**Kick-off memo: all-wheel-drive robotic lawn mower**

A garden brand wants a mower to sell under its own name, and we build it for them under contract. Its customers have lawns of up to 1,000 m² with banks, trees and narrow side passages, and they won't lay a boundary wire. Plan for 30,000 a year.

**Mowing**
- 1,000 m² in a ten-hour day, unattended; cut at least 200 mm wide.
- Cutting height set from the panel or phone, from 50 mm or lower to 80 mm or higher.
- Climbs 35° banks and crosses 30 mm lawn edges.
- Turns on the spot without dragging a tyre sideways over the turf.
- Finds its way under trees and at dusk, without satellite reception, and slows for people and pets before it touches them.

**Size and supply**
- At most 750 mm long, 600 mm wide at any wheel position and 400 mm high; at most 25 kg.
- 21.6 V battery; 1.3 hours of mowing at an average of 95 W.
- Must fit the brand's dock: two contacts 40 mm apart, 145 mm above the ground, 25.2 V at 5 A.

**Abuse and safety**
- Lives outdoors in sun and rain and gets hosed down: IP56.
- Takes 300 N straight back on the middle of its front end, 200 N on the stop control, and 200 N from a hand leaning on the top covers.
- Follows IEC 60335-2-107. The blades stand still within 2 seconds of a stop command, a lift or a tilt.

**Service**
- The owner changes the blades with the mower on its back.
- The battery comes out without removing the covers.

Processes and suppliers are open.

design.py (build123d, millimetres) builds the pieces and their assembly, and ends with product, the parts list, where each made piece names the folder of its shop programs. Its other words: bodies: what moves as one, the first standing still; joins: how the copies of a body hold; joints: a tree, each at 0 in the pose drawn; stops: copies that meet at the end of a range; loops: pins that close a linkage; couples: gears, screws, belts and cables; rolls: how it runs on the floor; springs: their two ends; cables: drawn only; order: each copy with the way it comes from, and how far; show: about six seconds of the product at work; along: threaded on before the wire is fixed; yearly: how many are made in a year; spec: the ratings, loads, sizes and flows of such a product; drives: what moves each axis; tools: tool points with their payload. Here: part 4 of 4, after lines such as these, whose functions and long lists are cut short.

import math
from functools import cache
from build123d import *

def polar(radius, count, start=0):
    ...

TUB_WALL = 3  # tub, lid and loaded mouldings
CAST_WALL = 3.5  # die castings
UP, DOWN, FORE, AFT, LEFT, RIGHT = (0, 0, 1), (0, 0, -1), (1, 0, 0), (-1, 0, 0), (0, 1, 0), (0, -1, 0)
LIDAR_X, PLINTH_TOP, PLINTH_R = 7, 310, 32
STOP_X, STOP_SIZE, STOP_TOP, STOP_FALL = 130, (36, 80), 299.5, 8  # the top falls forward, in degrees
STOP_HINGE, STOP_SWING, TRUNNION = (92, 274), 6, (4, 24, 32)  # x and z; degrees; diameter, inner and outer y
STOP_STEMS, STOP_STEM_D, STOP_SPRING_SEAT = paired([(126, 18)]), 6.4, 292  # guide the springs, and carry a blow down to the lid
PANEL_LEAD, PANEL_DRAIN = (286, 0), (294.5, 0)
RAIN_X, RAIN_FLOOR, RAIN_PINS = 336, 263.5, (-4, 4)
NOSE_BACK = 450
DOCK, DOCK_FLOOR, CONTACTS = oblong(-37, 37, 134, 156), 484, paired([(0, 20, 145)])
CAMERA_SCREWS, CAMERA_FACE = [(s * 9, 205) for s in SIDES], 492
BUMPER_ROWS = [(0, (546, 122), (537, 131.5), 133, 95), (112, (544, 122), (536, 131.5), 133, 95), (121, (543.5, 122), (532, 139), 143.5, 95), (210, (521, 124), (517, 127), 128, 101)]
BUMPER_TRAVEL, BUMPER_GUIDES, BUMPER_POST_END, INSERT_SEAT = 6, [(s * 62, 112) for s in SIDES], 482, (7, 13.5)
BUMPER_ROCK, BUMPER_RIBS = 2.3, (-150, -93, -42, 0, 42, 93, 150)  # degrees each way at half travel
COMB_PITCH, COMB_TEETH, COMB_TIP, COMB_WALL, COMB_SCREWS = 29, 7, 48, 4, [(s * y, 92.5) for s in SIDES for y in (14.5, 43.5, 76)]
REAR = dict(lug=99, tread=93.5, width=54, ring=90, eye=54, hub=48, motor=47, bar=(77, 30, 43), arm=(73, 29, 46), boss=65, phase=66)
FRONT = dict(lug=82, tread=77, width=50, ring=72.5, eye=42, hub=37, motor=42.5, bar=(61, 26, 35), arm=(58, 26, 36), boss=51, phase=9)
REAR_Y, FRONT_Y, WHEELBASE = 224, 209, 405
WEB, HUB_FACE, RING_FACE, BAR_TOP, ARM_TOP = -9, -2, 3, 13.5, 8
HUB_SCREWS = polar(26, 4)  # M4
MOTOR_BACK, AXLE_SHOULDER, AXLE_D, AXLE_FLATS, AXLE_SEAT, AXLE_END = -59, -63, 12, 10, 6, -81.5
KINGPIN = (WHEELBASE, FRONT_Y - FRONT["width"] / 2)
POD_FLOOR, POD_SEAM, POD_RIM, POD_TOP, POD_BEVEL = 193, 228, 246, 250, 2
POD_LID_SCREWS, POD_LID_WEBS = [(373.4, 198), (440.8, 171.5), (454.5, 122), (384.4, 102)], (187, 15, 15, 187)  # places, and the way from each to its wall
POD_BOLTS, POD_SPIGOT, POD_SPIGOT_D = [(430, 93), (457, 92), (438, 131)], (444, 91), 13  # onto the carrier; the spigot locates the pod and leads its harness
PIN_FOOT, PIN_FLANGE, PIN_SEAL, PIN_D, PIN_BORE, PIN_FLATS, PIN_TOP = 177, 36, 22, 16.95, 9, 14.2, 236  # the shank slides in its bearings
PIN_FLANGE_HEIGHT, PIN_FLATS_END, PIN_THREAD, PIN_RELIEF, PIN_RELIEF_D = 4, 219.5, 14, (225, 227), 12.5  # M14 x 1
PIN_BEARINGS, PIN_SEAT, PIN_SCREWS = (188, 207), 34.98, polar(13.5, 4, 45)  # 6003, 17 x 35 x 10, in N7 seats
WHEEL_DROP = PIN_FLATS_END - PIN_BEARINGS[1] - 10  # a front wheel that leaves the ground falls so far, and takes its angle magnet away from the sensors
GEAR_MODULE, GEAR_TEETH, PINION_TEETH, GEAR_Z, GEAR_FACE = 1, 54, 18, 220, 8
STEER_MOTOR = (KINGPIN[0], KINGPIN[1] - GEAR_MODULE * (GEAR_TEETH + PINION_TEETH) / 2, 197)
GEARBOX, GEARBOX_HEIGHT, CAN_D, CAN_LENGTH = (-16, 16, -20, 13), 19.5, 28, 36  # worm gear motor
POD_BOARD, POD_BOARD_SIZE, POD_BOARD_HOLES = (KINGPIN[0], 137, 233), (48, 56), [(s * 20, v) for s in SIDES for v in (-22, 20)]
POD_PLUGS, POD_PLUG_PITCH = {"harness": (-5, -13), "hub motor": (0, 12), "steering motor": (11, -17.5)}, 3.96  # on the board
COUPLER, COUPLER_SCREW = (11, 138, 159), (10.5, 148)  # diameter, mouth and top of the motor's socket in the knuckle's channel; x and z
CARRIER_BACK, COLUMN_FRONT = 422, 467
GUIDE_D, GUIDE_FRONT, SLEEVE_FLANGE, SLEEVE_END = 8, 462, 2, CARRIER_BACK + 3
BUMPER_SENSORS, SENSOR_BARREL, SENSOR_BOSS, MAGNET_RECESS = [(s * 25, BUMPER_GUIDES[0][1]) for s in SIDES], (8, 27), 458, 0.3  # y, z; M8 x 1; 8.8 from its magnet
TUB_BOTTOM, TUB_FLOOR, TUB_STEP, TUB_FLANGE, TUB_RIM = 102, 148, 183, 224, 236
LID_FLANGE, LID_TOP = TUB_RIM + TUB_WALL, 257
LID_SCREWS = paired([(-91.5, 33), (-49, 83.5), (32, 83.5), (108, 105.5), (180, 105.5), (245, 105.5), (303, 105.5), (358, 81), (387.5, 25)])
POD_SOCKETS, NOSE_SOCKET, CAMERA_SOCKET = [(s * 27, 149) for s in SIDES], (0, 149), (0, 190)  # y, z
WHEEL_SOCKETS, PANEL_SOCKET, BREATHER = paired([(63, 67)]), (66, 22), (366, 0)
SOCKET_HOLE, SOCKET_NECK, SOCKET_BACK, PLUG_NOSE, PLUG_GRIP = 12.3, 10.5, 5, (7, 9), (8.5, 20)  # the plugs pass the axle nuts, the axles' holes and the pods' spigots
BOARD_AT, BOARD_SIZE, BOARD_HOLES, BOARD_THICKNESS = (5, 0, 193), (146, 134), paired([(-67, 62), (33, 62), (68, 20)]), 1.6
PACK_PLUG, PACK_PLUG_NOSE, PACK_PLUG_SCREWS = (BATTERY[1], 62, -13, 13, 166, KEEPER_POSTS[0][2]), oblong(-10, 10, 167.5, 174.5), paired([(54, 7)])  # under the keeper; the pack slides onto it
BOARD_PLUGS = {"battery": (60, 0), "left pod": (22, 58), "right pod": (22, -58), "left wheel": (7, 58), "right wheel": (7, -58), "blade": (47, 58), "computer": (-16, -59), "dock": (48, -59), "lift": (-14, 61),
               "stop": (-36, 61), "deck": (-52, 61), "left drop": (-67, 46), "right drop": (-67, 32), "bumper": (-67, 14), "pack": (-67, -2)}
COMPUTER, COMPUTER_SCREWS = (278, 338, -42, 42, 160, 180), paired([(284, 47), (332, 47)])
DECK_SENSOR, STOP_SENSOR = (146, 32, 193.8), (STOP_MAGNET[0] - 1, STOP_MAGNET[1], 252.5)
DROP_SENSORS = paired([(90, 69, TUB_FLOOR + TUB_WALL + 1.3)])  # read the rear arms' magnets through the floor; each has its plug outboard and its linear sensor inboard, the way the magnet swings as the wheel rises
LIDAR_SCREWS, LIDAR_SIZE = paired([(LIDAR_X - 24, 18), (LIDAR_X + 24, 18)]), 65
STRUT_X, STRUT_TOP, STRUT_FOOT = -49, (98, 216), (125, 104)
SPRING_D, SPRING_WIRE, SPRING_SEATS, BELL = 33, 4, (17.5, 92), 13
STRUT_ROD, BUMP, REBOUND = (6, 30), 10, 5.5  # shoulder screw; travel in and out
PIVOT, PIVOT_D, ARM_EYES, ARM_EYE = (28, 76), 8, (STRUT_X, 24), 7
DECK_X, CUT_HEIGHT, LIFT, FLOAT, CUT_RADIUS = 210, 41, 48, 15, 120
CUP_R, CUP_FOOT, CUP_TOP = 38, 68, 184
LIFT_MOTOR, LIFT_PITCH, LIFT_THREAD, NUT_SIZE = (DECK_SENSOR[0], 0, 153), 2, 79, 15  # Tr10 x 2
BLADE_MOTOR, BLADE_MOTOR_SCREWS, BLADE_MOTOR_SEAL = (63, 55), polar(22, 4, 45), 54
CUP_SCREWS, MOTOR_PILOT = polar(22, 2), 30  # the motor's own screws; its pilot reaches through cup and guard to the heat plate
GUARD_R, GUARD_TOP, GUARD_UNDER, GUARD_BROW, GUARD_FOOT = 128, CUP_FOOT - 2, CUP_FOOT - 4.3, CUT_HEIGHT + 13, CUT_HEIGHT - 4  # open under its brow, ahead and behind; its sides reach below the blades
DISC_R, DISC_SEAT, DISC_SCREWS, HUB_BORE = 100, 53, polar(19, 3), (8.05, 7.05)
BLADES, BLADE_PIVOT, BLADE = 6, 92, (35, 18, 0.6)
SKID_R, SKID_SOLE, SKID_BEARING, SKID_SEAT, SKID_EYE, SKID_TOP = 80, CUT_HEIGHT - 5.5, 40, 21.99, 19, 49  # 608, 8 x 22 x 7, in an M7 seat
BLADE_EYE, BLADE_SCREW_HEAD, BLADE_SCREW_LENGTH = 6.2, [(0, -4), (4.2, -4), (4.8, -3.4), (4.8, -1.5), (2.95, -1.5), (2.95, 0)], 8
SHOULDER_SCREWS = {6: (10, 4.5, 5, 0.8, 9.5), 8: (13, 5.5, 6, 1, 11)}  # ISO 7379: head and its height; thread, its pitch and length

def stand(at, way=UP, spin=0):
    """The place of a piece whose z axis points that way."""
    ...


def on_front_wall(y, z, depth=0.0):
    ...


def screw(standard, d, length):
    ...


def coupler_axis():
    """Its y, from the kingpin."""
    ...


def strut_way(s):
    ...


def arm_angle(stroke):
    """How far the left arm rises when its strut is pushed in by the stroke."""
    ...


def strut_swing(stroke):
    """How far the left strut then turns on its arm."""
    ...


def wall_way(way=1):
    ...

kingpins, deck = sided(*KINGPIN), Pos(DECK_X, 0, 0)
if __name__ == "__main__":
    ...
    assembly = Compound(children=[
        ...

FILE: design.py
        deck * stand((0, 0, SKID_BEARING - 1), DOWN) * screw("ISO7380", 4, 10),  # Spindle screw-1
    ])


# ---------------------------------------------------------------- product
HANDS = ((1, -1, "right"), (2, 1, "left"))  # copy number, side, name
SILVER, GREY, GRAPHITE, DARK, BLACK = "#b9bec5 paint", "#9b9c9e plastic", "#55585e plastic", "#35363a plastic", "#1c1c1e plastic"
DARK_POWDER, BRIGHT = "#3a3b3f paint", "stainless steel"


def every(name, last, first=1):
    return [f"{name}-{k}" for k in range(first, last + 1)]


def share(name, n, each):
    """The nth lot of so many copies."""
    return every(name, n * each, (n - 1) * each + 1)


def made(name, material, finish, **words):
    return {name: {"folder": name.lower().replace(" ", "_"), "material": material, "finish": finish, **words}}


def bought(what, *names, **words):
    return {name: {"bought": what, **words} for name in names}


def thread(d, pitch, start, end, male=False):
    return {"male": male, "d": d, "pitch": pitch, "from": list(start), "to": list(end)}


def tapped(d, pitch, spots, z0, z1):
    return [thread(d, pitch, (x, y, z0), (x, y, z1)) for x, y in spots]


def hub_motor(end, wheel, rating, grams):
    what, face, nut_seat = f"planetary geared hub motor 24 V, {rating}, with driver, CAN and encoder, IPX6", HUB_FACE - TUB_WALL, AXLE_SHOULDER - AXLE_SEAT
    return {**bought(what, f"{end} hub motor", finish="black paint", material="aluminium", grams=grams, threads=tapped(4, 0.7, HUB_SCREWS, face, face - 9)),
            **bought(what, f"{end} motor axle", finish="zinc steel", material="steel", threads=[thread(AXLE_D, 1.25, (0, 0, nut_seat + 2), (0, 0, AXLE_END), True)])}


def guide_screw(name, d, length):
    *_, core, pitch, reach = SHOULDER_SCREWS[d]
    return bought(f"ISO 7379 shoulder screw {d} x {length}, M{core}, 12.9, zinc flake coated", name, finish="zinc steel", material="steel", threads=[thread(core, pitch, (0, 0, -length), (0, 0, -length - reach), True)])


# Ratings, sizes and masses of the bought units are estimates. The motors run on the pack's 21.6 V, at nine tenths of their rated speed
STEERING_MOTOR = "sealed worm gear motor 24 V 15 W, 70:1, 70 rpm, 1.4 N m"
LIFT_ACTUATOR = "worm gear motor 24 V 6 W, 135 rpm, with two-channel Hall encoder and lead screw Tr10x2"
SPINDLE_MOTOR = "brushless blade motor 24 V 100 W, 3000 rpm, with driver, Hall sensors, two sealed bearings and shaft seal"
LIDAR, CAMERA, PANEL = "3D lidar 360 degrees, 70 m, 12 to 27 V 6.5 W", "sealed stereo camera module with fill light, 5 V 3 W", "sealed control panel with display, power key, keys and sounder, 5 V 1 W"
SOCKET = dict(finish=BLACK, material="plastic", grams=6, threads=[thread(12, 1.5, (0, 0, 0), (0, 0, -SOCKET_NECK), True)])

# Machine screws, blade screws and the nuts of axles and kingpins are set with medium thread locker; the strut nuts lock themselves.
# The carrier's and the lidar's screws pass through PC-ABS, which thread locker cracks: they have a dry nylon patch.
# The pods are sealed, and their gears greased. The nose is a drained splash cover: the camera and the bumper's sensors are sealed units.
pieces = {
    **made("Tub", "PC-ABS", BLACK), **made("Lid", "PC-ABS", BLACK), **made("Battery hatch", "PC-ABS", DARK), **made("Cord seal", "silicone", "grey rubber"),
    **made("Hatch gasket", "foam", "black rubber"),  # closed-cell EPDM sponge, squeezed by 35 %
    **made("Battery keeper", "galvanised steel DX51D", "zinc steel"), **made("Battery pad", "foam", "black rubber"), **made("Battery strap", "stainless steel 304", BRIGHT),
    **made("Control board", "FR4", "green plastic"), **made("Pod board", "FR4", "green plastic"), **made("Hall board", "FR4", "green plastic"),
    **made("Top shell", "ASA", SILVER), **made("Top strip", "ASA", GRAPHITE), **made("Rear ledge", "ASA", DARK), **made("Right band", "ASA", DARK), **made("Left band", "ASA", DARK),
    **made("Right skirt", "PP", DARK), **made("Left skirt", "PP", DARK), **made("Deck shield", "PP-GF30", BLACK), **made("Lidar cage", "aluminium A380", "#d5d8dc paint"),
    **made("Deck plate", "galvanised steel DX51D", "zinc steel"), **made("Backing plate", "galvanised steel DX51D", "zinc steel"),
    **made("Stop button", "PC-ABS", "#d8323f plastic"), **made("Stop spring", "stainless steel 304", BRIGHT), **made("Rain electrode", "stainless steel 316", BRIGHT),
    **made("Front carrier", "aluminium A380", DARK_POWDER), **made("Camera nose", "PC-ABS", DARK), **made("Camera window", "PC", "clear"), **made("Charge contact", "brass C260", "nickel"),
    **made("Comb", "PA6-GF30", BLACK), **made("Bumper", "ASA", GRAPHITE), **made("Bumper spring", "stainless steel 304", "blackened steel"), **made("Bumper sleeve", "acetal (POM)", BLACK),
    **made("Right pod", "aluminium A380", DARK_POWDER), **made("Left pod", "aluminium A380", DARK_POWDER), **made("Right pod lid", "ASA", "#4a4c51 plastic"), **made("Left pod lid", "ASA", "#4a4c51 plastic"),
    **made("Pod gasket", "foam", "black rubber"),  # closed-cell EPDM sponge, squeezed by a third
    **made("Kingpin", "steel C45", "zinc steel", threads=[thread(PIN_THREAD, 1, (0, 0, PIN_RELIEF[1]), (0, 0, PIN_TOP), True)]),
    **made("Steering gear", "sintered steel", "steel"), **made("Steering pinion", "sintered steel", "steel"), **made("Knuckle", "aluminium A380", "black paint"),
    **made("Rear rim", "PA6-GF30", BLACK), **made("Front rim", "PA6-GF30", BLACK), **made("Rear tyre", "TPU", "#2a2b2e rubber"), **made("Front tyre", "TPU", "#2a2b2e rubber"),
    **made("Rear ring", "ASA", GREY), **made("Front ring", "ASA", GREY), **made("Rear cap", "ASA", "#2b2c2f plastic"), **made("Front cap", "ASA", "#2b2c2f plastic"),
    **made("Cradle", "aluminium A380", "aluminium"), **made("Right arm", "aluminium A380", "black paint"), **made("Left arm", "aluminium A380", "black paint"), **made("Bush", "acetal (POM)", "white plastic"),
    **made("Arm pin", "stainless steel 304", BRIGHT), **made("Strut pin", "stainless steel 304", BRIGHT), **made("Strut foot", "PA6-GF30", BLACK), **made("Strut head", "aluminium A380", DARK_POWDER),
    **made("Strut spring", "spring steel", "#e08a1e paint"), **made("Clevis", "aluminium A380", DARK_POWDER),
    **made("Motor cup", "PA6-GF30", BLACK), **made("Lift nut", "acetal (POM)", "white plastic", threads=[thread(10, LIFT_PITCH, (0, 0, CUP_TOP - 6.5), (0, 0, CUP_TOP + FLOAT + 3))]),
    **made("Bellows", "rubber EPDM", "black rubber"), **made("Blade guard", "PP-GF30", BLACK), **made("Heat plate", "aluminium 5052-H32", "aluminium"), **made("Disc hub", "aluminium A380", "aluminium"), **made("Blade disc", "PA6-GF30", DARK),
    **made("Blade", "stainless steel 420", BRIGHT), **made("Blade screw", "stainless steel 304", BRIGHT, threads=[thread(4, 0.7, (0, 0, 1.1), (0, 0, BLADE_SCREW_LENGTH), True)]), **made("Skid disc", "aluminium A380", "aluminium"),
    **hub_motor("Rear", REAR, "45 W, 4.5 N m", 1150), **hub_motor("Front", FRONT, "30 W, 2.8 N m", 900),
    **bought(STEERING_MOTOR, "Steering motor", finish="zinc steel", material="steel", grams=220), **bought(STEERING_MOTOR, "Steering motor shaft", finish="steel", material="steel"),
    **bought(LIFT_ACTUATOR, "Lift motor", finish="zinc steel", material="steel", grams=190),
    **bought(LIFT_ACTUATOR, "Lift screw", finish="steel", material="steel", grams=55, threads=[thread(10, LIFT_PITCH, (0, 0, GEARBOX_HEIGHT + 0.5), (0, 0, GEARBOX_HEIGHT + 0.5 + LIFT_THREAD), True)]),
    **bought(SPINDLE_MOTOR, "Blade motor", finish="aluminium", material="aluminium", grams=650, threads=tapped(4, 0.7, BLADE_MOTOR_SCREWS + CUP_SCREWS, CUP_FOOT + TUB_WALL, CUP_FOOT + TUB_WALL + 9)),
    **bought(SPINDLE_MOTOR, "Blade motor shaft", finish="steel", material="steel", threads=tapped(4, 0.7, [(0, 0)], SKID_BEARING + 0.4, SKID_BEARING + 12.4)),
    **bought("lithium-ion battery pack 21.6 V 6 Ah with protection board, 40 A fuse, thermistor and blade socket", "Battery", finish=BLACK, material="plastic", grams=1200),
    **bought("blind-mate battery plug with floating blades, 2 x 50 A and 2 signal poles", "Pack plug", finish=BLACK, material="plastic", grams=12),
    **bought("sealed panel socket M12 with O-ring, keyed, 2 x 12 A and 2 signal poles, IP67", "Drive socket", **SOCKET),
    **bought("sealed panel socket M12 with O-ring, keyed, 2 x 6 A and 6 signal poles, IP67", "Signal socket", **SOCKET),
    **bought("sealed cable socket with screw lug, keyed, 2 x 12 A and 2 signal poles, IP67", "Motor socket", finish=BLACK, material="plastic", grams=5),
    **bought("overmoulded latching plug 8.5, keyed, 2 x 12 A and 2 signal poles, IP67", "Drive plug", finish=BLACK, material="plastic", grams=3),
    **bought("overmoulded latching plug 8.5, keyed, 2 x 6 A and 6 signal poles, IP67", "Signal plug", finish=BLACK, material="plastic", grams=3),
    **bought("sealed linear Hall sensor M8x1, 3.3 V, IP67, with lead", "Bumper sensor", finish=BRIGHT, material="stainless steel", grams=8, threads=[thread(SENSOR_BARREL[0], 1, (0, 0, 0), (0, 0, -SENSOR_BARREL[1]), True)]),
    **bought("cable seal for a 9 bore and a 5 lead", "Harness seal", finish="black rubber", material="rubber EPDM"), **bought("cable seal for a 9 bore and a 4 lead", "Kingpin seal", finish="black rubber", material="rubber EPDM"),
    **bought("bonded seal M4, steel and NBR", "Pod bolt seal", finish="zinc steel", material="steel"), **bought("compression limiter 8 x 5.5 x 21.5, stainless", "Carrier sleeve", finish=BRIGHT, material="stainless steel"),
    **bought("computing module with Wi-Fi, Bluetooth, 4G and heat spreader, 12 to 27 V 8 W", "Computer", finish="aluminium", material="aluminium", grams=210),
    **bought(LIDAR, "Lidar", finish="black paint", material="aluminium", grams=245, threads=tapped(3, 0.5, [(x - LIDAR_X, y) for x, y in LIDAR_SCREWS], 0, 7)),
    **bought(LIDAR, "Lidar dome", finish="#0d3566 plastic", material="plastic", grams=20),
    **bought(CAMERA, "Camera", finish=BLACK, material="plastic", grams=45), **bought(CAMERA, "Light bar", finish="#8d9096 plastic", material="plastic", grams=8),
    **bought(PANEL, "Display", finish="#171b24 plastic", material="plastic", grams=35), **bought(PANEL, "Keypad", finish="#cfd2d6 plastic", material="plastic", grams=12),
    **bought("BEARING 6003, 2RS", "Kingpin bearing", "Kingpin inner ring"), **bought("BEARING 608, 2RS", "Skid bearing", "Skid inner ring"),
    **bought("snap ring SB 22 for a 22 bore, 1.75 x 1, stainless", "Skid snap ring", finish=BRIGHT, material="stainless steel", flexible=True),
    **bought("precision spacer sleeve 17 x 22 x 9", "Kingpin spacer", finish="steel", material="steel"),  # makes both inner rings share a hanging wheel's weight
    **bought("PTFE-lined steel flanged bush 8 x 10 x 7.5", "Guide bush", finish="zinc steel", material="steel"),
    **bought("ORING 3x1.5", "Lidar screw seal", "Pod screw seal"), **bought("ORING 8x1.5", "Carrier screw seal"), **bought("ORING 54x1.5", "Blade motor seal"), **bought("TAPPING 2.9x6.5", "Drop sensor screw", "Stop screw", "Motor socket screw"),
    **bought("rotary shaft lip seal 22 x 35 x 5", "Lip seal", finish="black rubber", material="rubber NBR", grams=5),
    **bought("ring magnet 46 x 36 x 2, magnetised across its diameter", "Angle magnet", finish="nickel", material="steel", grams=8),
    **bought("hardened stainless guide rod 8 h6 x 120, chamfered", "Guide rod", finish=BRIGHT, material="stainless steel"),
    **bought("ePTFE breather plug for an 8 hole", "Breather", finish=BLACK, material="plastic", grams=1),
    **bought("open cable grommet for a 14 hole, 10 bore", "Nose grommet", finish="black rubber", material="rubber EPDM"),
    **bought("nylon spacer 6.2 x 12 x 5.5", "Strut spacer", finish=DARK, material="PA6"), **guide_screw("Strut rod", *STRUT_ROD), **guide_screw("Bumper guide", GUIDE_D, BUMPER_POST_END - CARRIER_BACK),
    **bought("DIN 9021 washer M4, stainless", "Stop washer", "Spindle washer", finish=BRIGHT, material="stainless steel"),
    **bought("TAPPING 3.9x13", *(f"{use} screw" for use in ("Lid", "Hatch", "Shell", "Ledge", "Strip", "Hood", "Band", "Nose", "Comb", "Cradle", "Clevis"))),
    **bought("TAPPING 3.9x25", "Skirt screw", "Apron screw"), **bought("TAPPING 3.9x16", "Shield screw"), **bought("TAPPING 3.9x9.5", "Strap screw"), **bought("TAPPING 2.9x13", "Pod lid screw", "Cap screw"),
    **bought("TAPPING 2.9x9.5", *(f"{use} screw" for use in ("Control board", "Computer", "Keeper", "Pack plug", "Hall board", "Cage", "Camera", "Steering motor", "Pod board", "Lift motor"))),
    **bought("ISO7380 M4x16", "Blade motor screw"), **bought("ISO7380 M4x12", "Knuckle screw"), **bought("ISO7380 M4x10", "Rim screw", "Spindle screw", "Cup screw"), **bought("ISO7380 M4x8", "Disc screw"), **bought("ISO7045 M3x8", "Lidar screw"),
    **bought("ISO4762 M5x35", "Carrier screw"), **bought("ISO4762 M4x12", "Pod bolt"), **bought("ISO4762 M6x40", "Strut bolt", finish="blackened steel"), **bought("ISO7040 M6", "Strut nut", finish="blackened steel"),
    **bought("ISO4032 M12x1.25", "Axle nut"), **bought("ISO4035 M12x1.5", "Socket nut"), **bought("ISO4035 M14x1", "Kingpin nut"), **bought("ISO2338 3x8", "Kingpin dowel"), **bought("ORING 24x2", "Lidar seal"),
    **bought("INSERT M6x12", "Bumper insert"), **bought("INSERT M4x8", "Blade insert"), **bought("MAGNET 6x3", "Magnet"), **bought("MAGNET 10x5", "Drop magnet"), **bought("DIN6799 7", "Arm pin clip"), **bought("DIN6799 5", "Strut pin clip"),
}


def wheel_copies(end, n):
    k = n + 2 * (end == "Front")
    return [f"{end} {part}-{n}" for part in ("hub motor", "rim", "tyre", "ring", "cap")] + share("Rim screw", k, 4) + share("Cap screw", k, 2)


bodies = {
    "chassis": ["Tub-1"],
    "bumper": ["Bumper-1", "Magnet-3", "Magnet-4", *every("Bumper insert", 2), *every("Bumper guide", 2)],
    "stop button": ["Stop button-1", "Magnet-2"],
    "lift screw": ["Lift screw-1"],
    "lift nut": ["Lift nut-1", "Magnet-1"],
    "deck": ["Motor cup-1", "Bellows-1", "Blade guard-1", "Heat plate-1", "Blade motor-1", "Blade motor seal-1", *every("Cup screw", 2), *every("Blade motor screw", 4), *every("Guide bush", 4)],
    "disc": ["Blade motor shaft-1", "Disc hub-1", "Blade disc-1", "Skid inner ring-1", "Spindle washer-1", "Spindle screw-1", *every("Disc screw", 3), *every("Blade insert", BLADES), *every("Blade screw", BLADES)],
    "skid": ["Skid disc-1", "Skid bearing-1", "Skid snap ring-1"],
    **{f"blade {k}": [f"Blade-{k}"] for k in range(1, BLADES + 1)},
}
joins = [["Breather-1", "Tub-1", "snap"], ["Battery pad-1", "Tub-1", "glue"], ["Hatch gasket-1", "Tub-1", "glue"], ["Camera window-1", "Camera nose-1", "glue"],
         ["Display-1", "Top strip-1", "glue"], ["Keypad-1", "Top strip-1", "glue"], ["Skid bearing-1", "Skid disc-1", "press"], ["Skid snap ring-1", "Skid disc-1", "snap"],
         ["Magnet-1", "Lift nut-1", "press"], ["Magnet-2", "Stop button-1", "glue"], ["Magnet-3", "Bumper-1", "glue"], ["Magnet-4", "Bumper-1", "glue"],
         *([plug, socket, "press"] for plug, socket in zip(every("Drive plug", 6) + every("Signal plug", 3), every("Drive socket", 4) + every("Motor socket", 2) + every("Signal socket", 3))),
         *([bush, "Motor cup-1", "glue"] for bush in every("Guide bush", 4)), *([insert, "Blade disc-1", "press"] for insert in every("Blade insert", BLADES))]
# Struck at one end, the bumper rocks about the far guide's head: 6 N start it, and the nearer magnet goes 4 of the 6 mm.
joints = [
    {"name": "bumper", "type": "turn-slide", "on": "chassis", "moves": "bumper", "at": [GUIDE_FRONT, 0, BUMPER_GUIDES[0][1]], "axis": AFT, "about": UP,
     "range": {"slide": [0, BUMPER_TRAVEL], "turn": [-BUMPER_ROCK, BUMPER_ROCK]}, "after": {"bumper.slide": BUMPER_TRAVEL / 2}},
    {"name": "stop", "type": "hinge", "on": "chassis", "moves": "stop button", "at": [STOP_HINGE[0], 0, STOP_HINGE[1]], "axis": LEFT, "range": [0, STOP_SWING]},
    {"name": "lift", "type": "slide", "on": "chassis", "moves": "lift nut", "at": [LIFT_MOTOR[0], 0, CUP_TOP], "axis": UP, "range": [0, LIFT]},
    {"name": "lift screw", "type": "hinge", "on": "chassis", "moves": "lift screw", "at": LIFT_MOTOR, "axis": UP},
    {"name": "float", "type": "slide", "on": "lift nut", "moves": "deck", "at": [DECK_X, 0, CUP_TOP], "axis": UP, "range": [0, FLOAT], "holds_by": "load"},
    {"name": "spindle", "type": "hinge", "on": "deck", "moves": "disc", "at": [DECK_X, 0, DISC_SEAT], "axis": UP},
    {"name": "skid", "type": "hinge", "on": "disc", "moves": "skid", "at": [DECK_X, 0, SKID_BEARING + 3.5], "axis": UP},
    *({"name": f"blade {k + 1}", "type": "hinge", "on": "disc", "moves": f"blade {k + 1}", "at": [DECK_X + x, y, CUT_HEIGHT], "axis": UP, "holds_by": "load"} for k, (x, y) in enumerate(polar(BLADE_PIVOT, BLADES))),
]
stops = [{"joint": "bumper.slide", "at": 0, "between": ["Bumper guide-1", "Front carrier-1"]}, {"joint": "bumper.slide", "at": BUMPER_TRAVEL, "between": ["Bumper-1", "Bumper sleeve-1"]},
         {"joint": "stop", "at": 0, "between": ["Stop button-1", "Top strip-1"]}, {"joint": "stop", "at": STOP_SWING, "between": ["Stop button-1", "Lid-1"]},
         {"joint": "float", "at": 0, "between": ["Motor cup-1", "Lift nut-1"]}, {"joint": "float", "at": FLOAT, "between": ["Motor cup-1", "Lift nut-1"]}]
couples = [{"follows": "lift screw", "drive": "lift", "ratio": -360 / LIFT_PITCH, "between": ["Lift screw-1", "Lift nut-1"]}]
drives = [{"joint": "lift", "by": ["Lift motor-1", "Lift screw-1"], "rated": 150, "peak": 300, "speed": 4},
          {"joint": "spindle", "by": ["Blade motor-1", "Blade motor shaft-1"], "rated": 0.32, "peak": 0.7, "speed": 16200}]
loops = []
springs = [{"copy": "Bellows-1", "from": ["deck", [DECK_X, 0, GUARD_TOP]], "to": ["chassis", [DECK_X, 0, TUB_FLOOR]]}]

for n, s, hand in HANDS:
    foot, way = Vector(STRUT_X, s * STRUT_FOOT[0], STRUT_FOOT[1]), strut_way(s)
    arm, guide, stem = f"{hand.title()} arm-1", BUMPER_GUIDES[n - 1], STOP_STEMS[n - 1]
    bodies |= {
        f"{hand} arm": [arm, f"Rear motor axle-{n}", f"Axle nut-{n}", f"Strut pin-{n}", f"Strut pin clip-{n}", f"Drop magnet-{n}", *share("Bush", n, 2)],
        f"{hand} rear wheel": wheel_copies("Rear", n),
        f"{hand} strut foot": [f"Strut foot-{n}"],
        f"{hand} strut head": [f"Strut head-{n}", f"Strut rod-{n}"],
        f"{hand} kingpin rings": [f"Kingpin spacer-{n}", *share("Kingpin inner ring", n, 2)],
        f"{hand} knuckle": [f"{part}-{n}" for part in ("Knuckle", "Kingpin", "Steering gear", "Kingpin seal", "Kingpin nut", "Angle magnet", "Front motor axle", "Motor socket", "Motor socket screw")]
        + [f"Axle nut-{n + 2}", f"Drive plug-{n + 4}", *share("Knuckle screw", n, 4), *share("Kingpin dowel", n, 2)],
        f"{hand} pinion": [f"Steering pinion-{n}", f"Steering motor shaft-{n}"],
        f"{hand} front wheel": wheel_copies("Front", n),
    }
    joins += [*([copy, f"{hand.title()} pod-1", "press"] for copy in share("Kingpin bearing", n, 2) + [f"Lip seal-{n}"]), *([bush, arm, "press"] for bush in share("Bush", n, 2)),
              [f"Steering pinion-{n}", f"Steering motor shaft-{n}", "glue"], [f"Angle magnet-{n}", f"Steering gear-{n}", "glue"],
              [f"Rear tyre-{n}", f"Rear rim-{n}", "overmould"], [f"Front tyre-{n}", f"Front rim-{n}", "overmould"], [f"Bumper insert-{n}", "Bumper-1", "press"],
              [f"Charge contact-{n}", "Camera nose-1", "glue"], [f"Rain electrode-{n}", "Top strip-1", "glue"],
              [f"Drop magnet-{n}", arm, "glue"], [f"Pod gasket-{n}", f"{hand.title()} pod-1", "glue"], [f"Harness seal-{n}", f"{hand.title()} pod-1", "press"],
              *([copy, f"Kingpin-{n}", "press"] for copy in share("Kingpin dowel", n, 2) + [f"Kingpin seal-{n}"]),
              [f"Arm pin clip-{n}", f"Arm pin-{n}", "snap"], [f"Strut pin clip-{n}", f"Strut pin-{n}", "snap"]]
    joints += [
        {"name": f"{hand} suspension", "type": "hinge", "on": "chassis", "moves": f"{hand} arm", "at": [0, s * PIVOT[0], PIVOT[1]], "axis": [s, 0, 0], "range": [arm_angle(-REBOUND), arm_angle(BUMP)], "lifted": True},
        {"name": f"{hand} strut pivot", "type": "hinge", "on": f"{hand} arm", "moves": f"{hand} strut foot", "at": tuple(foot), "axis": [s, 0, 0], "range": [strut_swing(BUMP), strut_swing(-REBOUND)]},
        {"name": f"{hand} strut", "type": "slide", "on": f"{hand} strut foot", "moves": f"{hand} strut head", "at": tuple(foot + way * 65), "axis": tuple(-way), "range": [-REBOUND, BUMP]},
        {"name": f"{hand} rear drive", "type": "hinge", "on": f"{hand} arm", "moves": f"{hand} rear wheel", "at": [0, s * (REAR_Y - REAR["width"] / 2), REAR["lug"]], "axis": LEFT},
        {"name": f"{hand} steering", "type": "hinge", "on": "chassis", "moves": f"{hand} kingpin rings", "at": [KINGPIN[0], s * KINGPIN[1], POD_FLOOR], "axis": UP, "range": [-90, 90]},
        {"name": f"{hand} wheel drop", "type": "slide", "on": f"{hand} kingpin rings", "moves": f"{hand} knuckle", "at": [KINGPIN[0], s * KINGPIN[1], POD_FLOOR], "axis": DOWN, "range": [0, WHEEL_DROP], "lifted": True},
        {"name": f"{hand} pinion", "type": "hinge", "on": "chassis", "moves": f"{hand} pinion", "at": [STEER_MOTOR[0], s * STEER_MOTOR[1], GEAR_Z], "axis": UP},
        {"name": f"{hand} front drive", "type": "hinge", "on": f"{hand} knuckle", "moves": f"{hand} front wheel", "at": [WHEELBASE, s * KINGPIN[1], FRONT["lug"]], "axis": LEFT},
    ]
    loops.append({"between": [f"{hand} strut head", "chassis"], "at": [STRUT_X, s * STRUT_TOP[0], STRUT_TOP[1]], "axis": FORE})
    stops += [{"joint": f"{hand} suspension", "at": arm_angle(-REBOUND), "between": [f"Strut rod-{n}", f"Strut foot-{n}"]},
              {"joint": f"{hand} suspension", "at": arm_angle(BUMP), "between": [f"Strut head-{n}", f"Strut foot-{n}"]},
              {"joint": f"{hand} wheel drop", "at": 0, "between": [f"Kingpin-{n}", f"Kingpin inner ring-{2 * n - 1}"]},
              {"joint": f"{hand} wheel drop", "at": WHEEL_DROP, "between": [f"Steering gear-{n}", f"Kingpin inner ring-{2 * n}"]}]
    couples.append({"follows": f"{hand} pinion", "drive": f"{hand} steering", "ratio": -GEAR_TEETH / PINION_TEETH, "between": [f"Steering pinion-{n}", f"Steering gear-{n}"]})
    springs += [{"copy": f"Strut spring-{n}", "from": [f"{hand} strut foot", tuple(foot + way * SPRING_SEATS[0])], "to": [f"{hand} strut head", tuple(foot + way * SPRING_SEATS[1])]},
                {"copy": f"Bumper spring-{n}", "from": ["chassis", [GUIDE_FRONT, *guide]], "to": ["bumper", [BUMPER_POST_END, *guide]]},
                {"copy": f"Stop spring-{n}", "from": ["chassis", [*stem, LID_TOP]], "to": ["stop button", [*stem, STOP_SPRING_SEAT]]}]
    drives += [{"joint": f"{hand} rear drive", "by": [f"Rear motor axle-{n}", f"Rear hub motor-{n}"], "rated": 4.5, "peak": 12, "speed": 510},
               {"joint": f"{hand} front drive", "by": [f"Front motor axle-{n}", f"Front hub motor-{n}"], "rated": 2.8, "peak": 5, "speed": 540},
               {"joint": f"{hand} steering", "by": [f"Steering motor-{n}", f"Steering motor shaft-{n}"], "rated": 4, "peak": 8, "speed": 120}]


PAIR = ((-1.25, "red rubber"), (1.25, "black rubber"))  # the two cores of a motor lead
CORES = ("red rubber", "black rubber", "yellow rubber", "green rubber")  # supply, return and the bus


def cable(d, *way, finish="black rubber"):
    """Each stop is a point and a direction, on the chassis unless a body is named first."""
    return {"d": d, "finish": finish, "through": [[*(stop if len(stop) == 3 else ("chassis", *stop))] for stop in way]}


def into(plug, d, heading=AFT, shift=0):
    """The last bend of a lead, down into its socket on the control board."""
    x, y, z = BOARD_AT[0] + BOARD_PLUGS[plug][0], BOARD_PLUGS[plug][1] + shift, BOARD_AT[2] + BOARD_THICKNESS
    bend, ahead = 3.3 * d, Vector(heading).normalized()
    return ((x - ahead.X * bend, y - ahead.Y * bend, z + 20 + bend), tuple(ahead)), ((x, y, z + 20), DOWN), ((x, y, z), DOWN)


def behind(socket, shift=0):
    """The back of a socket in the tub's front wall."""
    return on_front_wall(socket[0] + shift, socket[1], TUB_WALL + SOCKET_BACK)


def ahead_of(socket, shift=0):
    """The tail of the plug in it."""
    return on_front_wall(socket[0] + shift, socket[1], TUB_WALL - SOCKET_NECK - PLUG_GRIP[1])


def slack_loop(s, knuckle, k, finish):
    """A core of the front motor's lead. Above its seal it lies free in the kingpin, and then in a loop that opens and closes as the wheel steers."""
    (x, y), (u, v), z, pole = KINGPIN, polar(1.2, 4, 45)[k], PIN_TOP + 3 + 1.7 * k, POD_PLUG_PITCH * (k - 1.5)
    return cable(1.6, (knuckle, (x + u, s * y + v, PIN_BEARINGS[0] + 10), UP), (knuckle, (x + u, s * y + v, z - 5.5), UP), (knuckle, (x + u + 5.5, s * y + v, z), FORE), (knuckle, (x + 14, s * (y + 9), z), (0, s, 0)),
                 ((x, s * (y + 21), z), AFT), ((x - 17, s * (y + 4), z), (0, -s, 0)), ((x + pole, s * (POD_BOARD[1] + 24), POD_PLUG_Z), (0, -s, 0)), ((x + pole, s * (POD_BOARD[1] + 18), POD_PLUG_Z), (0, -s, 0)), finish=finish)

def harness_core(s, k, finish):
    """A core of the pod's harness, from its seal in the spigot to the board's inboard plug."""
    (x, y), (u, v), pole = POD_SPIGOT, polar(1.2, 4, 45)[k], POD_BOARD[0] + s * (POD_PLUGS["harness"][0] + POD_PLUG_PITCH * (k - 1.5))
    return cable(1.6, ((x + u, s * y + v, POD_FLOOR + TUB_WALL), UP), ((x + u, s * y + v, 227), UP), ((x - 10, s * (y + 2 + 1.7 * k), POD_PLUG_Z), AFT), ((pole + 6, s * (y + 2 + 1.7 * k), POD_PLUG_Z), AFT),
                 ((pole, s * (POD_BOARD[1] - 31), POD_PLUG_Z), (0, s, 0)), ((pole, s * (POD_BOARD[1] - 22), POD_PLUG_Z), (0, s, 0)), finish=finish)


def side_cables(s, hand):
    knuckle, arm, (x, y), n = f"{hand} knuckle", f"{hand} arm", KINGPIN, int(s > 0)
    out, back, channel = (0, s, 0), (0, -s, 0), s * (y + coupler_axis())
    spigot, (gx, gy), (dx, dy, dz), (by, bz) = (POD_SPIGOT[0], s * POD_SPIGOT[1]), WHEEL_SOCKETS[n], DROP_SENSORS[n], BUMPER_SENSORS[n]
    floor, steer = TUB_FLOOR + TUB_WALL, x + s * POD_PLUGS["steering motor"][0]
    return [
        # front motor: to the socket on its knuckle, and from there through the kingpin
        cable(4, (knuckle, (x, s * 132, 82), back), (knuckle, (x, s * 126, 82), back), (knuckle, (x, s * 114, 94), UP), (knuckle, (x, s * 126, 106), out), (knuckle, (x, channel, COUPLER[1] - PLUG_GRIP[1]), UP)),
        cable(4, (knuckle, (x, channel, COUPLER[2]), UP), (knuckle, (x, channel + s * 12.5, 171.5), out), (knuckle, (x, s * (y - 12.5), 171.5), out), (knuckle, (x, s * y, 184), UP), (knuckle, (x, s * y, PIN_BEARINGS[0] + 10), UP)),
        *(slack_loop(s, knuckle, k, core) for k, core in enumerate(CORES)), *(harness_core(s, k, core) for k, core in enumerate(CORES)),
        *(cable(1.6, ((steer + u, s * 97, STEER_MOTOR[2] + CAN_D - 4), UP), ((steer + u, s * 97, 231), UP), ((steer + u, s * 103, 237), out), ((steer + u, s * 113, 237), out), finish=core) for u, core in PAIR),
        # pod's harness: outside to its socket, and inside to the control board
        cable(5, ((*spigot, POD_FLOOR + TUB_WALL), DOWN), ((*spigot, 175), DOWN), ((432, s * 88, 152), (-1, -0.3 * s, -0.6)), ((414, s * 70, 143), (0, -s, -0.1)), ((436, s * 43, 144), (0.2, -s, 0.1)), ((422, POD_SOCKETS[n][0], POD_SOCKETS[n][1]), AFT),
              (ahead_of(POD_SOCKETS[n]), AFT)),
        cable(3.6, (behind(POD_SOCKETS[n]), AFT), ((353, s * 32, 162), (-0.3, 0.4 * s, 1)), ((338, s * 62, 186), (-1, 0.8 * s, 0.4)), ((295, s * 80, 192), AFT), ((160, s * 80, 210), AFT), ((85, s * 68, 226), (-1, -0.3 * s, 0)), *into(f"{hand} pod", 3.6)),
        # rear motor, likewise
        cable(5, (arm, (0, s * 147, REAR["lug"]), back), (arm, (0, s * 125, REAR["lug"]), back), (arm, (12, s * 88, 102), (1, -s, 0)), ((gx - 16, gy, 103), FORE), ((gx, gy, floor - SOCKET_NECK - PLUG_GRIP[1]), UP)),
        cable(3.6, ((gx, gy, floor + SOCKET_BACK), UP), ((gx + 14, s * 62, 177), (1, -0.4 * s, 0.3)), ((94, s * 48, 205), (0, -0.5 * s, 1)), ((55, s * 42, 228), AFT), *into(f"{hand} wheel", 3.6, (-1, 0.8 * s, 0))),
        cable(2.5, ((dx, dy + s * 4, dz + BOARD_THICKNESS), UP), ((dx, dy + 4, 205), UP), ((60, s * 66, 238), (-1, -0.2 * s, 0)), ((-20, 37 + s * 12, 236), AFT), *into(f"{hand} drop", 2.5)),
        cable(1.5, ((RAIN_X, RAIN_PINS[n], RAIN_FLOOR - 7), DOWN), ((RAIN_X - 5, RAIN_PINS[n], RAIN_FLOOR - 12), AFT), ((296, 3 * s, 256), AFT), ((PANEL_LEAD[0] + 1, 3 * s, 263.5), UP)),
        # charge contact and bumper sensor: to the nose's plug; the dock's core inside
        cable(2, ((DOCK_FLOOR - 9, 20 * s, CONTACTS[0][2]), AFT), ((NOSE_BACK, 2 * s, 149), AFT), (ahead_of(NOSE_SOCKET, 1.2 * s), AFT), finish=CORES[s < 0]),
        cable(2.5, ((NOSE_BACK - CAST_WALL - 5, by, bz), AFT), ((431, by * 0.5, 126), (0, -0.6 * s, 1)), ((417, 1.3 * s, 146.5), AFT), (ahead_of((1.3 * s, NOSE_SOCKET[1] - 2)), AFT)),
        cable(2, (behind(NOSE_SOCKET, 1.2 * s), AFT), ((354, -3 + 2 * s, 164), (-0.2, -0.3, 1)), ((325, -45 + 2 * s, 200), (-1, -0.8, 0.1)),
              ((280, -72 + 2 * s, 205), AFT), ((125, -72 + 2 * s, 205), AFT), *into("dock", 2, (-1, 0.2, 0), 2 * s), finish=CORES[s < 0]),
    ]


# Electrics
# VBAT, 21.6 V, 43 A with every motor at its peak, 40 A fuse in the pack: through the blind-mate plug and 4 mm2 cores to the control board. The pack's thermistor comes by the same plug.
# Charging, 25.2 V at 5 A: the dock's current-limited supply, through the two contacts, a fuse and two transistors back to back, which the processor works by the dock's voltage, the current and the pack's temperature.
# VLOGIC, 21.6 V, 3 A fuse: VBAT behind the main transistor. The panel's power key or the dock switches it on, and the processor holds it; off, the pack feeds nothing and no relay can close.
# Pack and dock each feed VLOGIC through a diode, so the dock reaches the pack only through the charging transistors.
# +5V, 2 A, and +3V3, 0.3 A: from the control board's converters, for the processor, the CAN bus and the sensors.
# VDRIVE, 21.6 V, 31 A peak, behind relay K1: rear hub motors (3 A, 8 A peak) and pods (3.3 A, 7.3 A peak), each on a 10 A fuse, 1 mm2 cores and plugs of 10 A or more, with CAN in the same lead.
# VBLADE, 21.6 V, 12.4 A peak, behind relay K2: blade motor (5.2 A, 11.4 A peak; 15 A fuse, doubled poles, CAN) and lift motor (0.4 A, 1 A peak; a 2 A fuse and an H-bridge on the control board, and a two-channel encoder).
# Drivers and encoders of wheels and blade are in the motors, which brake electrically, also when the processor's heartbeat on the bus ends. They have no friction brakes.
# Stop button: its Hall switch, and a comparator (14.5 mT) on its linear sensor (6 mT at rest, 24 pressed), each clear a latch on the control board; so does a break in its supply, return or switch core. The drivers brake at once, the disc's 42 J back into the pack in 1 s.
# 1.5 s later both relays fall, whatever the processor does, and their back contacts put a resistor across each rail, so that the windings go on braking. Only a key on the panel sets the latch again.
# Lift: a Hall board over each rear arm's magnet (40 mT on the ground, 16 hanging), and in each pod the angle sensors, whose field falls by a third as the kingpin drops. Any one stops the blade; tilt is read by the inertial sensor.
# On banks over 20 degrees an uphill rear wheel carries so little that its arm reads as hanging: there the processor passes over that arm, and keeps the blade off as long as it does.
# Bumper: a sealed linear sensor at each side; 1.5 mm of travel at either stops and reverses the mower. Deck: a Hall board finds the lift nut's lowest place, and the encoder counts from there.
# Pods: the board passes VDRIVE and CAN on through the kingpin to the front hub motor (2.4 A, 4.3 A peak), drives the steering motor (0.9 A, 3 A peak) and reads the angle magnet.
# Computer, 0.8 A: VLOGIC, CAN and the power key's core; it supplies and reads the lidar, the cameras and the panel, which reads the rain electrodes.
# Every lead that leaves the tub ends at a sealed socket in its wall. On the control board, plugs with different tasks differ in family or number of poles.
COMPUTER_DECK, POD_PLUG_Z, PACK_LEAD_Z = COMPUTER[5] - 8, POD_BOARD[2] + BOARD_THICKNESS + 5, PACK_PLUG[4] + 6
PANEL_PLUG_TOP = LID_TOP - TUB_WALL + SOCKET_NECK + PLUG_GRIP[1]
cables = [
    *side_cables(-1, "right"), *side_cables(1, "left"),
    *(cable(4, ((PACK_PLUG[1], u, PACK_LEAD_Z), FORE), ((71, u, PACK_LEAD_Z), FORE), ((84, u, 186), UP), ((89, u, 214), UP), *into("battery", 4, shift=u), finish=core) for u, core in zip((3.6, -3.6), CORES)),
    cable(2, ((PACK_PLUG[1], -9, PACK_LEAD_Z), FORE), ((74, -9, PACK_LEAD_Z), FORE), ((83, -9, 184), UP), ((84, -10, 215), UP), ((60, -12, 232), AFT), *into("pack", 2)),
    cable(5, ("deck", (DECK_X - 8, 8, CUP_FOOT + TUB_WALL + BLADE_MOTOR[1]), UP), ("deck", (DECK_X - 8, 8, 153), UP), ("deck", (DECK_X - 20, 20, 170), (-1, 1, 0)), ("deck", (DECK_X - 33, 33, 170), (-1, 1, 0)),
          ("deck", (150, 56, 178), (-1, 0.2, 0.5)), ((110, 58, 228), (-1, 0, 0.4)), *into("blade", 5)),
    cable(3.5, ((98, 0, LIFT_MOTOR[2] + CAN_D), UP), ((96, 14, 222), (-0.3, 0.5, 1)), ((60, 40, 240), (-1, 0.3, 0)), *into("lift", 3.5, (-1, 0.4, 0))),
    cable(2.5, ((DECK_SENSOR[0], DECK_SENSOR[1] + 4, DECK_SENSOR[2] - BOARD_THICKNESS), DOWN), ((138, 42, 180), (-1, 0.3, 0)), ((112, 36, 205), (-0.5, -0.2, 1)), ((60, 28, 240), AFT), *into("deck", 2.5, (-1, 0.5, 0))),
    cable(2.5, ((STOP_SENSOR[0] + 4, STOP_SENSOR[1], STOP_SENSOR[2] - BOARD_THICKNESS), DOWN), ((128, -29, 231), AFT), ((40, 8, 236), (-1, 0.6, 0)), *into("stop", 2.5, (-1, 0.8, 0))),
    cable(2.5, (behind((0, NOSE_SOCKET[1] + 2.4)), AFT), ((357, -1, 164), (-0.1, -0.2, 1)), ((322, -48, 195), (-1, -0.8, 0.1)), ((280, -78, 200), AFT), ((110, -78, 200), AFT), ((30, -40, 232), (-1, 0.5, 0)), *into("bumper", 2.5, (-1, 0.5, 0))),
    cable(4, ((CAMERA_FACE - 4, 0, 200), AFT), ((NOSE_BACK - 5, 0, 200), AFT), (ahead_of(CAMERA_SOCKET), AFT)),
    cable(4, (behind(CAMERA_SOCKET), AFT), ((348, 0, CAMERA_SOCKET[1]), AFT), ((331, 0, COMPUTER_DECK), DOWN)),
    cable(4, ((LIDAR_X, 0, LID_TOP), DOWN), ((LIDAR_X, 0, 252), DOWN), ((LIDAR_X + 16, -4, 239), (1, -0.3, 0)), ((130, -72, 221), FORE), ((250, -72, 216), FORE), ((285, -28, 195), (0, 0.4, -1)), ((285, -24, COMPUTER_DECK), DOWN)),
    cable(4, ((285, -8, COMPUTER_DECK), UP), ((285, -14, 205), (0, -0.5, 1)), ((250, -78, 226), AFT), ((130, -78, 229), AFT), ((50, -60, 232), AFT), *into("computer", 4)),
    # the panel's lead lies on the lid, as far as its socket behind the stop button
    cable(3, ((*PANEL_LEAD, 263.6), DOWN), ((276, 6, 255.5), (-1, 0.2, 0)), ((235, 10, 259), AFT), ((180, 14, 259), (-1, 0.4, 0)), ((140, 52, 259), AFT), ((92, 54, 259), AFT), ((PANEL_SOCKET[0], PANEL_SOCKET[1] + 20, 276), UP),
          ((PANEL_SOCKET[0], PANEL_SOCKET[1] + 20, PANEL_PLUG_TOP), UP), ((PANEL_SOCKET[0], PANEL_SOCKET[1] + 10, PANEL_PLUG_TOP + 10), RIGHT), ((*PANEL_SOCKET, PANEL_PLUG_TOP), DOWN)),
    cable(3, ((*PANEL_SOCKET, LID_TOP - TUB_WALL - SOCKET_BACK), DOWN), ((80, 30, 233), (1, 0.6, 0)), ((140, 72, 221), FORE), ((250, 72, 218), FORE), ((285, 28, 195), (0, -0.4, -1)), ((285, 24, COMPUTER_DECK), DOWN)),
]


def put(copies, way=None, travel=30):
    return {"put": copies if isinstance(copies, list) else [copies], **({"from": list(way), "travel": travel} if way else {})}


def group(name, *steps):
    return {"group": name, "steps": list(steps)}


def wheel_steps(end, n, s):
    k, out, back = n + 2 * (end == "Front"), (0, s, 0), (0, -s, 0)
    return [group(f"{end} wheel {n}", put([f"{end} hub motor-{n}", f"{end} motor axle-{n}"]), group(f"{end} tyre {n}", put(f"{end} rim-{n}"), put(f"{end} tyre-{n}", out, 70)), put(f"@{end} tyre {n}", out, 70),
                  put(share("Rim screw", k, 4), out), put(f"{end} ring-{n}", out), put(f"{end} cap-{n}", out), put(share("Cap screw", k, 2), back, 80)),
            put(f"@{end} wheel {n}", out, 60), put(f"Axle nut-{k}", back, 16 if end == "Rear" else 60),
            {"put": [f"Drive plug-{n if end == 'Rear' else n + 4}"], "path": [[0, 0, -10], [0, s * (45 if end == "Rear" else -25), 0], [0, 0, -110]]}]


def pod_steps(n, s, hand):
    """Each pod is built on the bench, with its leads; it is bolted on, closed, and plugged in from outside."""
    (lower, upper), (lower_ring, upper_ring) = share("Kingpin bearing", n, 2), share("Kingpin inner ring", n, 2)
    return [group(f"pod {n}", put(f"{hand.title()} pod-1"), put([lower, lower_ring], DOWN), put(f"Lip seal-{n}", DOWN), put(f"Kingpin spacer-{n}", UP), put([upper, upper_ring], UP), put(f"Harness seal-{n}", UP, 50),
                  group(f"steering motor {n}", put([f"Steering motor-{n}", f"Steering motor shaft-{n}"]), put(f"Steering pinion-{n}", UP)), put(f"@steering motor {n}", UP, 50), put(share("Steering motor screw", n, 2), UP, 40),
                  group(f"kingpin {n}", put(f"Kingpin-{n}"), put(share("Kingpin dowel", n, 2), DOWN), put(f"Kingpin seal-{n}", DOWN)), put(f"@kingpin {n}", DOWN, 70),
                  put(f"Steering gear-{n}", UP), put(f"Kingpin nut-{n}", UP), put(f"Angle magnet-{n}", UP), put(f"Pod board-{n}", UP), put(share("Pod board screw", n, 4), UP),
                  put(f"Pod gasket-{n}", UP), put(share("Pod screw seal", n, len(POD_LID_SCREWS)), UP)),
            {"put": [f"@pod {n}"], "path": [[0, 0, 9], [0, s * 100, 0]]}, put(share("Pod bolt seal", n, 3), UP, 50), put(share("Pod bolt", n, 3), UP, 50),
            put(f"{hand.title()} pod lid-1", UP, 60), put(share("Pod lid screw", n, len(POD_LID_SCREWS)), DOWN, 50), put(f"Drive plug-{n + 2}", wall_way(), 12),
            put(f"Knuckle-{n}", DOWN), put(share("Knuckle screw", n, 4), DOWN), put(f"Motor socket-{n}", (0, -s, 0)), put(f"Motor socket screw-{n}", (0, -s, 0))]


def strut_steps(n, s):
    way = strut_way(s)
    return [group(f"strut {n}", put(f"Strut foot-{n}"), put(f"Strut spring-{n}", way, 70), put(f"Strut head-{n}", way), put(f"Strut rod-{n}", -way, 90)),
            put(f"@strut {n}", (0, s, 0), 50), put(share("Strut spacer", n, 2), (0, s, 0)), put(f"Strut bolt-{n}", AFT, 50), put(f"Strut nut-{n}", FORE, 15)]


def arm_steps(n, s, hand):
    return [group(f"arm {n}", put(f"{hand.title()} arm-1"), put(f"Bush-{2 * n - 1}", AFT), put(f"Bush-{2 * n}", FORE), put(f"Drop magnet-{n}", UP)), put(f"@arm {n}", DOWN, 80),
            put(f"Arm pin-{n}", AFT, 110), put(f"Arm pin clip-{n}", (0, -s, 0), 10), put(f"Strut pin-{n}", AFT), put(f"Strut pin clip-{n}", (0, -s, 0), 10)]


def flank_steps(n, s, hand):
    return [put(f"{hand.title()} band-1", (0, s, 0), 120), put(f"{hand.title()} skirt-1", (0, s, 0), 50), put(share("Band screw", n, 2) + share("Skirt screw", n, 2), (0, -s, 0))]


order = [
    put("Tub-1"), put(every("Drive socket", 2), UP), put(every("Socket nut", 2), DOWN), put(every("Drive socket", 4, 3) + every("Signal socket", 2), wall_way(-1), SOCKET_NECK + 0.5),
    put(every("Socket nut", 6, 3), wall_way()), put("Breather-1", DOWN),
    group("front",
          put("Front carrier-1"), put(every("Nose grommet", 2), FORE), put(every("Bumper sensor", 2), AFT, 80),
          group("nose", put("Camera nose-1"), put(every("Charge contact", 2), FORE, 40), put(["Camera-1", "Light bar-1"], AFT, 70), put(every("Camera screw", 2), AFT, 60), put("Camera window-1", FORE)),
          put("@nose", FORE), put(every("Nose screw", 4), AFT, 90), put("Comb-1", FORE, 50), put(every("Comb screw", len(COMB_SCREWS)), FORE, 50), put(every("Bumper sleeve", 2), FORE, 60), put(every("Bumper spring", 2), FORE),
          group("bumper", put("Bumper-1"), put(every("Bumper insert", 2), AFT), put(every("Magnet", 4, 3), AFT)), put("@bumper", FORE, 50), put(every("Bumper guide", 2), AFT, 80)),
    put(every("Carrier sleeve", 4), FORE), put(every("Carrier screw seal", 4), FORE), put("@front", FORE, 40), put("Backing plate-1", AFT, 40), put(every("Carrier screw", 4), AFT, 50),
    put(every("Signal plug", 2), wall_way(), 12),
    *(step for n, s, hand in HANDS for step in pod_steps(n, s, hand)),
    put(every("Guide rod", 2), UP), put(every("Hall board", 4, 3), UP, 90), put(every("Drop sensor screw", 4), UP, 90),
    group("cup", put("Motor cup-1"), put(every("Guide bush", 2), DOWN), put(every("Guide bush", 4, 3), UP), put("Blade motor seal-1", UP, 150),
          put(["Blade motor-1", "Blade motor shaft-1"], UP, 150), put(every("Cup screw", 2), DOWN)), put("@cup", UP, 230),
    group("lift", put(["Lift motor-1", "Lift screw-1"]), group("lift nut", put("Lift nut-1"), put("Magnet-1", UP)), put("@lift nut", UP, 80)),
    put("Hall board-1", UP), put(every("Hall board screw", 2), UP), {"put": ["@lift"], "path": [[-30, 0, 0], [0, 0, 110]]}, put(every("Lift motor screw", 2), UP, 90),
    put("Computer-1", UP, 90), put(every("Computer screw", 4), UP, 90), put("Battery pad-1", UP, 140),
    group("keeper", put("Battery keeper-1"), put("Pack plug-1", DOWN), put(every("Pack plug screw", 2), UP)), put("@keeper", UP, 70), put(every("Keeper screw", 2), UP, 70),
    put("Control board-1", UP, 60), put(every("Control board screw", len(BOARD_HOLES)), UP, 50), put("Cord seal-1", UP),
    group("lid", put("Lid-1"), put("Signal socket-3", DOWN), put("Socket nut-7", UP), put("Hall board-2", DOWN), put(every("Hall board screw", 4, 3), DOWN), put("Lidar seal-1", UP), put(every("Lidar screw seal", 4), UP),
          put(["Lidar-1", "Lidar dome-1"], UP), put(every("Lidar screw", 4), DOWN)),
    put("@lid", UP, 40), put(every("Lid screw", len(LID_SCREWS)), UP), put(every("Stop spring", 2), UP),
    group("strip", put("Top strip-1"), put(every("Rain electrode", 2), UP), put(["Display-1", "Keypad-1"], UP), group("button", put("Stop button-1"), put("Magnet-2", DOWN)), put("@button", DOWN, 45),
          put(every("Stop washer", 2), DOWN), put(every("Stop screw", 2), DOWN)),
    put("@strip", UP, 50), put(every("Strip screw", 2), UP), put(every("Hood screw", 2), DOWN, 20), put("Signal plug-3", UP),
    put("Bellows-1", DOWN, 120), group("shield", put("Deck shield-1"), *(step for n, s, hand in HANDS for step in flank_steps(n, s, hand))), put("@shield", DOWN, 240),
    put("Deck plate-1", DOWN, 120), put(every("Shield screw", 6), DOWN),
    put(every("Clevis", 2), DOWN), put(every("Clevis screw", 4), DOWN), *(step for n, s, _ in HANDS for step in strut_steps(n, s)),
    group("top", put("Top shell-1"), put("Lidar cage-1", UP), put(every("Cage screw", 4), DOWN), put("Rear ledge-1", DOWN, 60), put(every("Shell screw", 8, 5), DOWN)),
    put("@top", UP, 220), put(every("Shell screw", 4), DOWN, 200), put(every("Ledge screw", 2) + every("Apron screw", 2), DOWN, 160),
    put("Cradle-1", DOWN), put(every("Cradle screw", 4), DOWN), *(step for n, s, hand in HANDS for step in arm_steps(n, s, hand)),
    put("Battery-1", AFT, 150), put("Battery strap-1", AFT), put(every("Strap screw", 2), AFT), put("Hatch gasket-1", AFT), put("Battery hatch-1", AFT), put(every("Hatch screw", 6), AFT),
    *(step for end in ("Rear", "Front") for n, s, _ in HANDS for step in wheel_steps(end, n, s)),
    put("Blade guard-1", DOWN, 50), put("Heat plate-1", DOWN), put(every("Blade motor screw", 4), DOWN),
    group("disc", put("Blade disc-1"), put(every("Blade insert", BLADES), DOWN), put("Disc hub-1", UP), put(every("Disc screw", 3), DOWN), put(every("Blade", BLADES), DOWN), put(every("Blade screw", BLADES), DOWN)),
    put("@disc", DOWN), group("skid", put("Skid disc-1"), put(["Skid bearing-1", "Skid inner ring-1"], UP), put("Skid snap ring-1", UP)), put("@skid", DOWN), put("Spindle washer-1", DOWN), put("Spindle screw-1", DOWN),
]

product = {
    "name": "All-wheel-drive lidar lawn mower",
    "yearly": 30000,
    "pieces": pieces,
    "bodies": bodies,
    "joins": joins,
    "joints": joints,
    "stops": stops,
    "loops": loops,
    "couples": couples,
    "springs": springs,
    "drives": drives,
    "tools": [{"on": "Blade disc-1", "at": [DECK_X, 0, CUT_HEIGHT], "payload_kg": 0}],
    "rolls": {"along": FORE, "wheels": [[f"{hand} {end.lower()} drive", f"{end} tyre-{n}"] for end in ("Rear", "Front") for n, _, hand in HANDS]},
    "cables": cables,
    "order": order,
    "show": [{"move": {"lift": LIFT}, "seconds": 0.8}, {"move": {"lift": 10, "spindle": -720}, "seconds": 0.8}, {"move": {"roll": 400, "spindle": -3600}, "seconds": 1.8, "steady": True},
             {"move": {"left steering": 45, "right steering": 25, "spindle": -4680, "left suspension": 3}, "seconds": 0.9},
             {"move": {"left steering": -64, "right steering": 64, "spindle": -5760, "left suspension": 0}, "seconds": 1}, {"move": {"left steering": 0, "right steering": 0, "roll": 0, "spindle": -7920, "lift": 0}, "seconds": 1.4}],
    "spec": {"size": [661, 475, 332], "grams": 21700, "volts": 21.6, "watts": 95, "run_hours": 1.3, "ip": 56,
             "loads": [{"on": "Bumper-1", "newtons": 300, "way": AFT, "at": [BUMPER_ROWS[0][1][0], 0, BUMPER_GUIDES[0][1]]}, {"on": "Stop button-1", "newtons": 200, "way": DOWN, "at": [STOP_X, 0, STOP_TOP]}]},
}
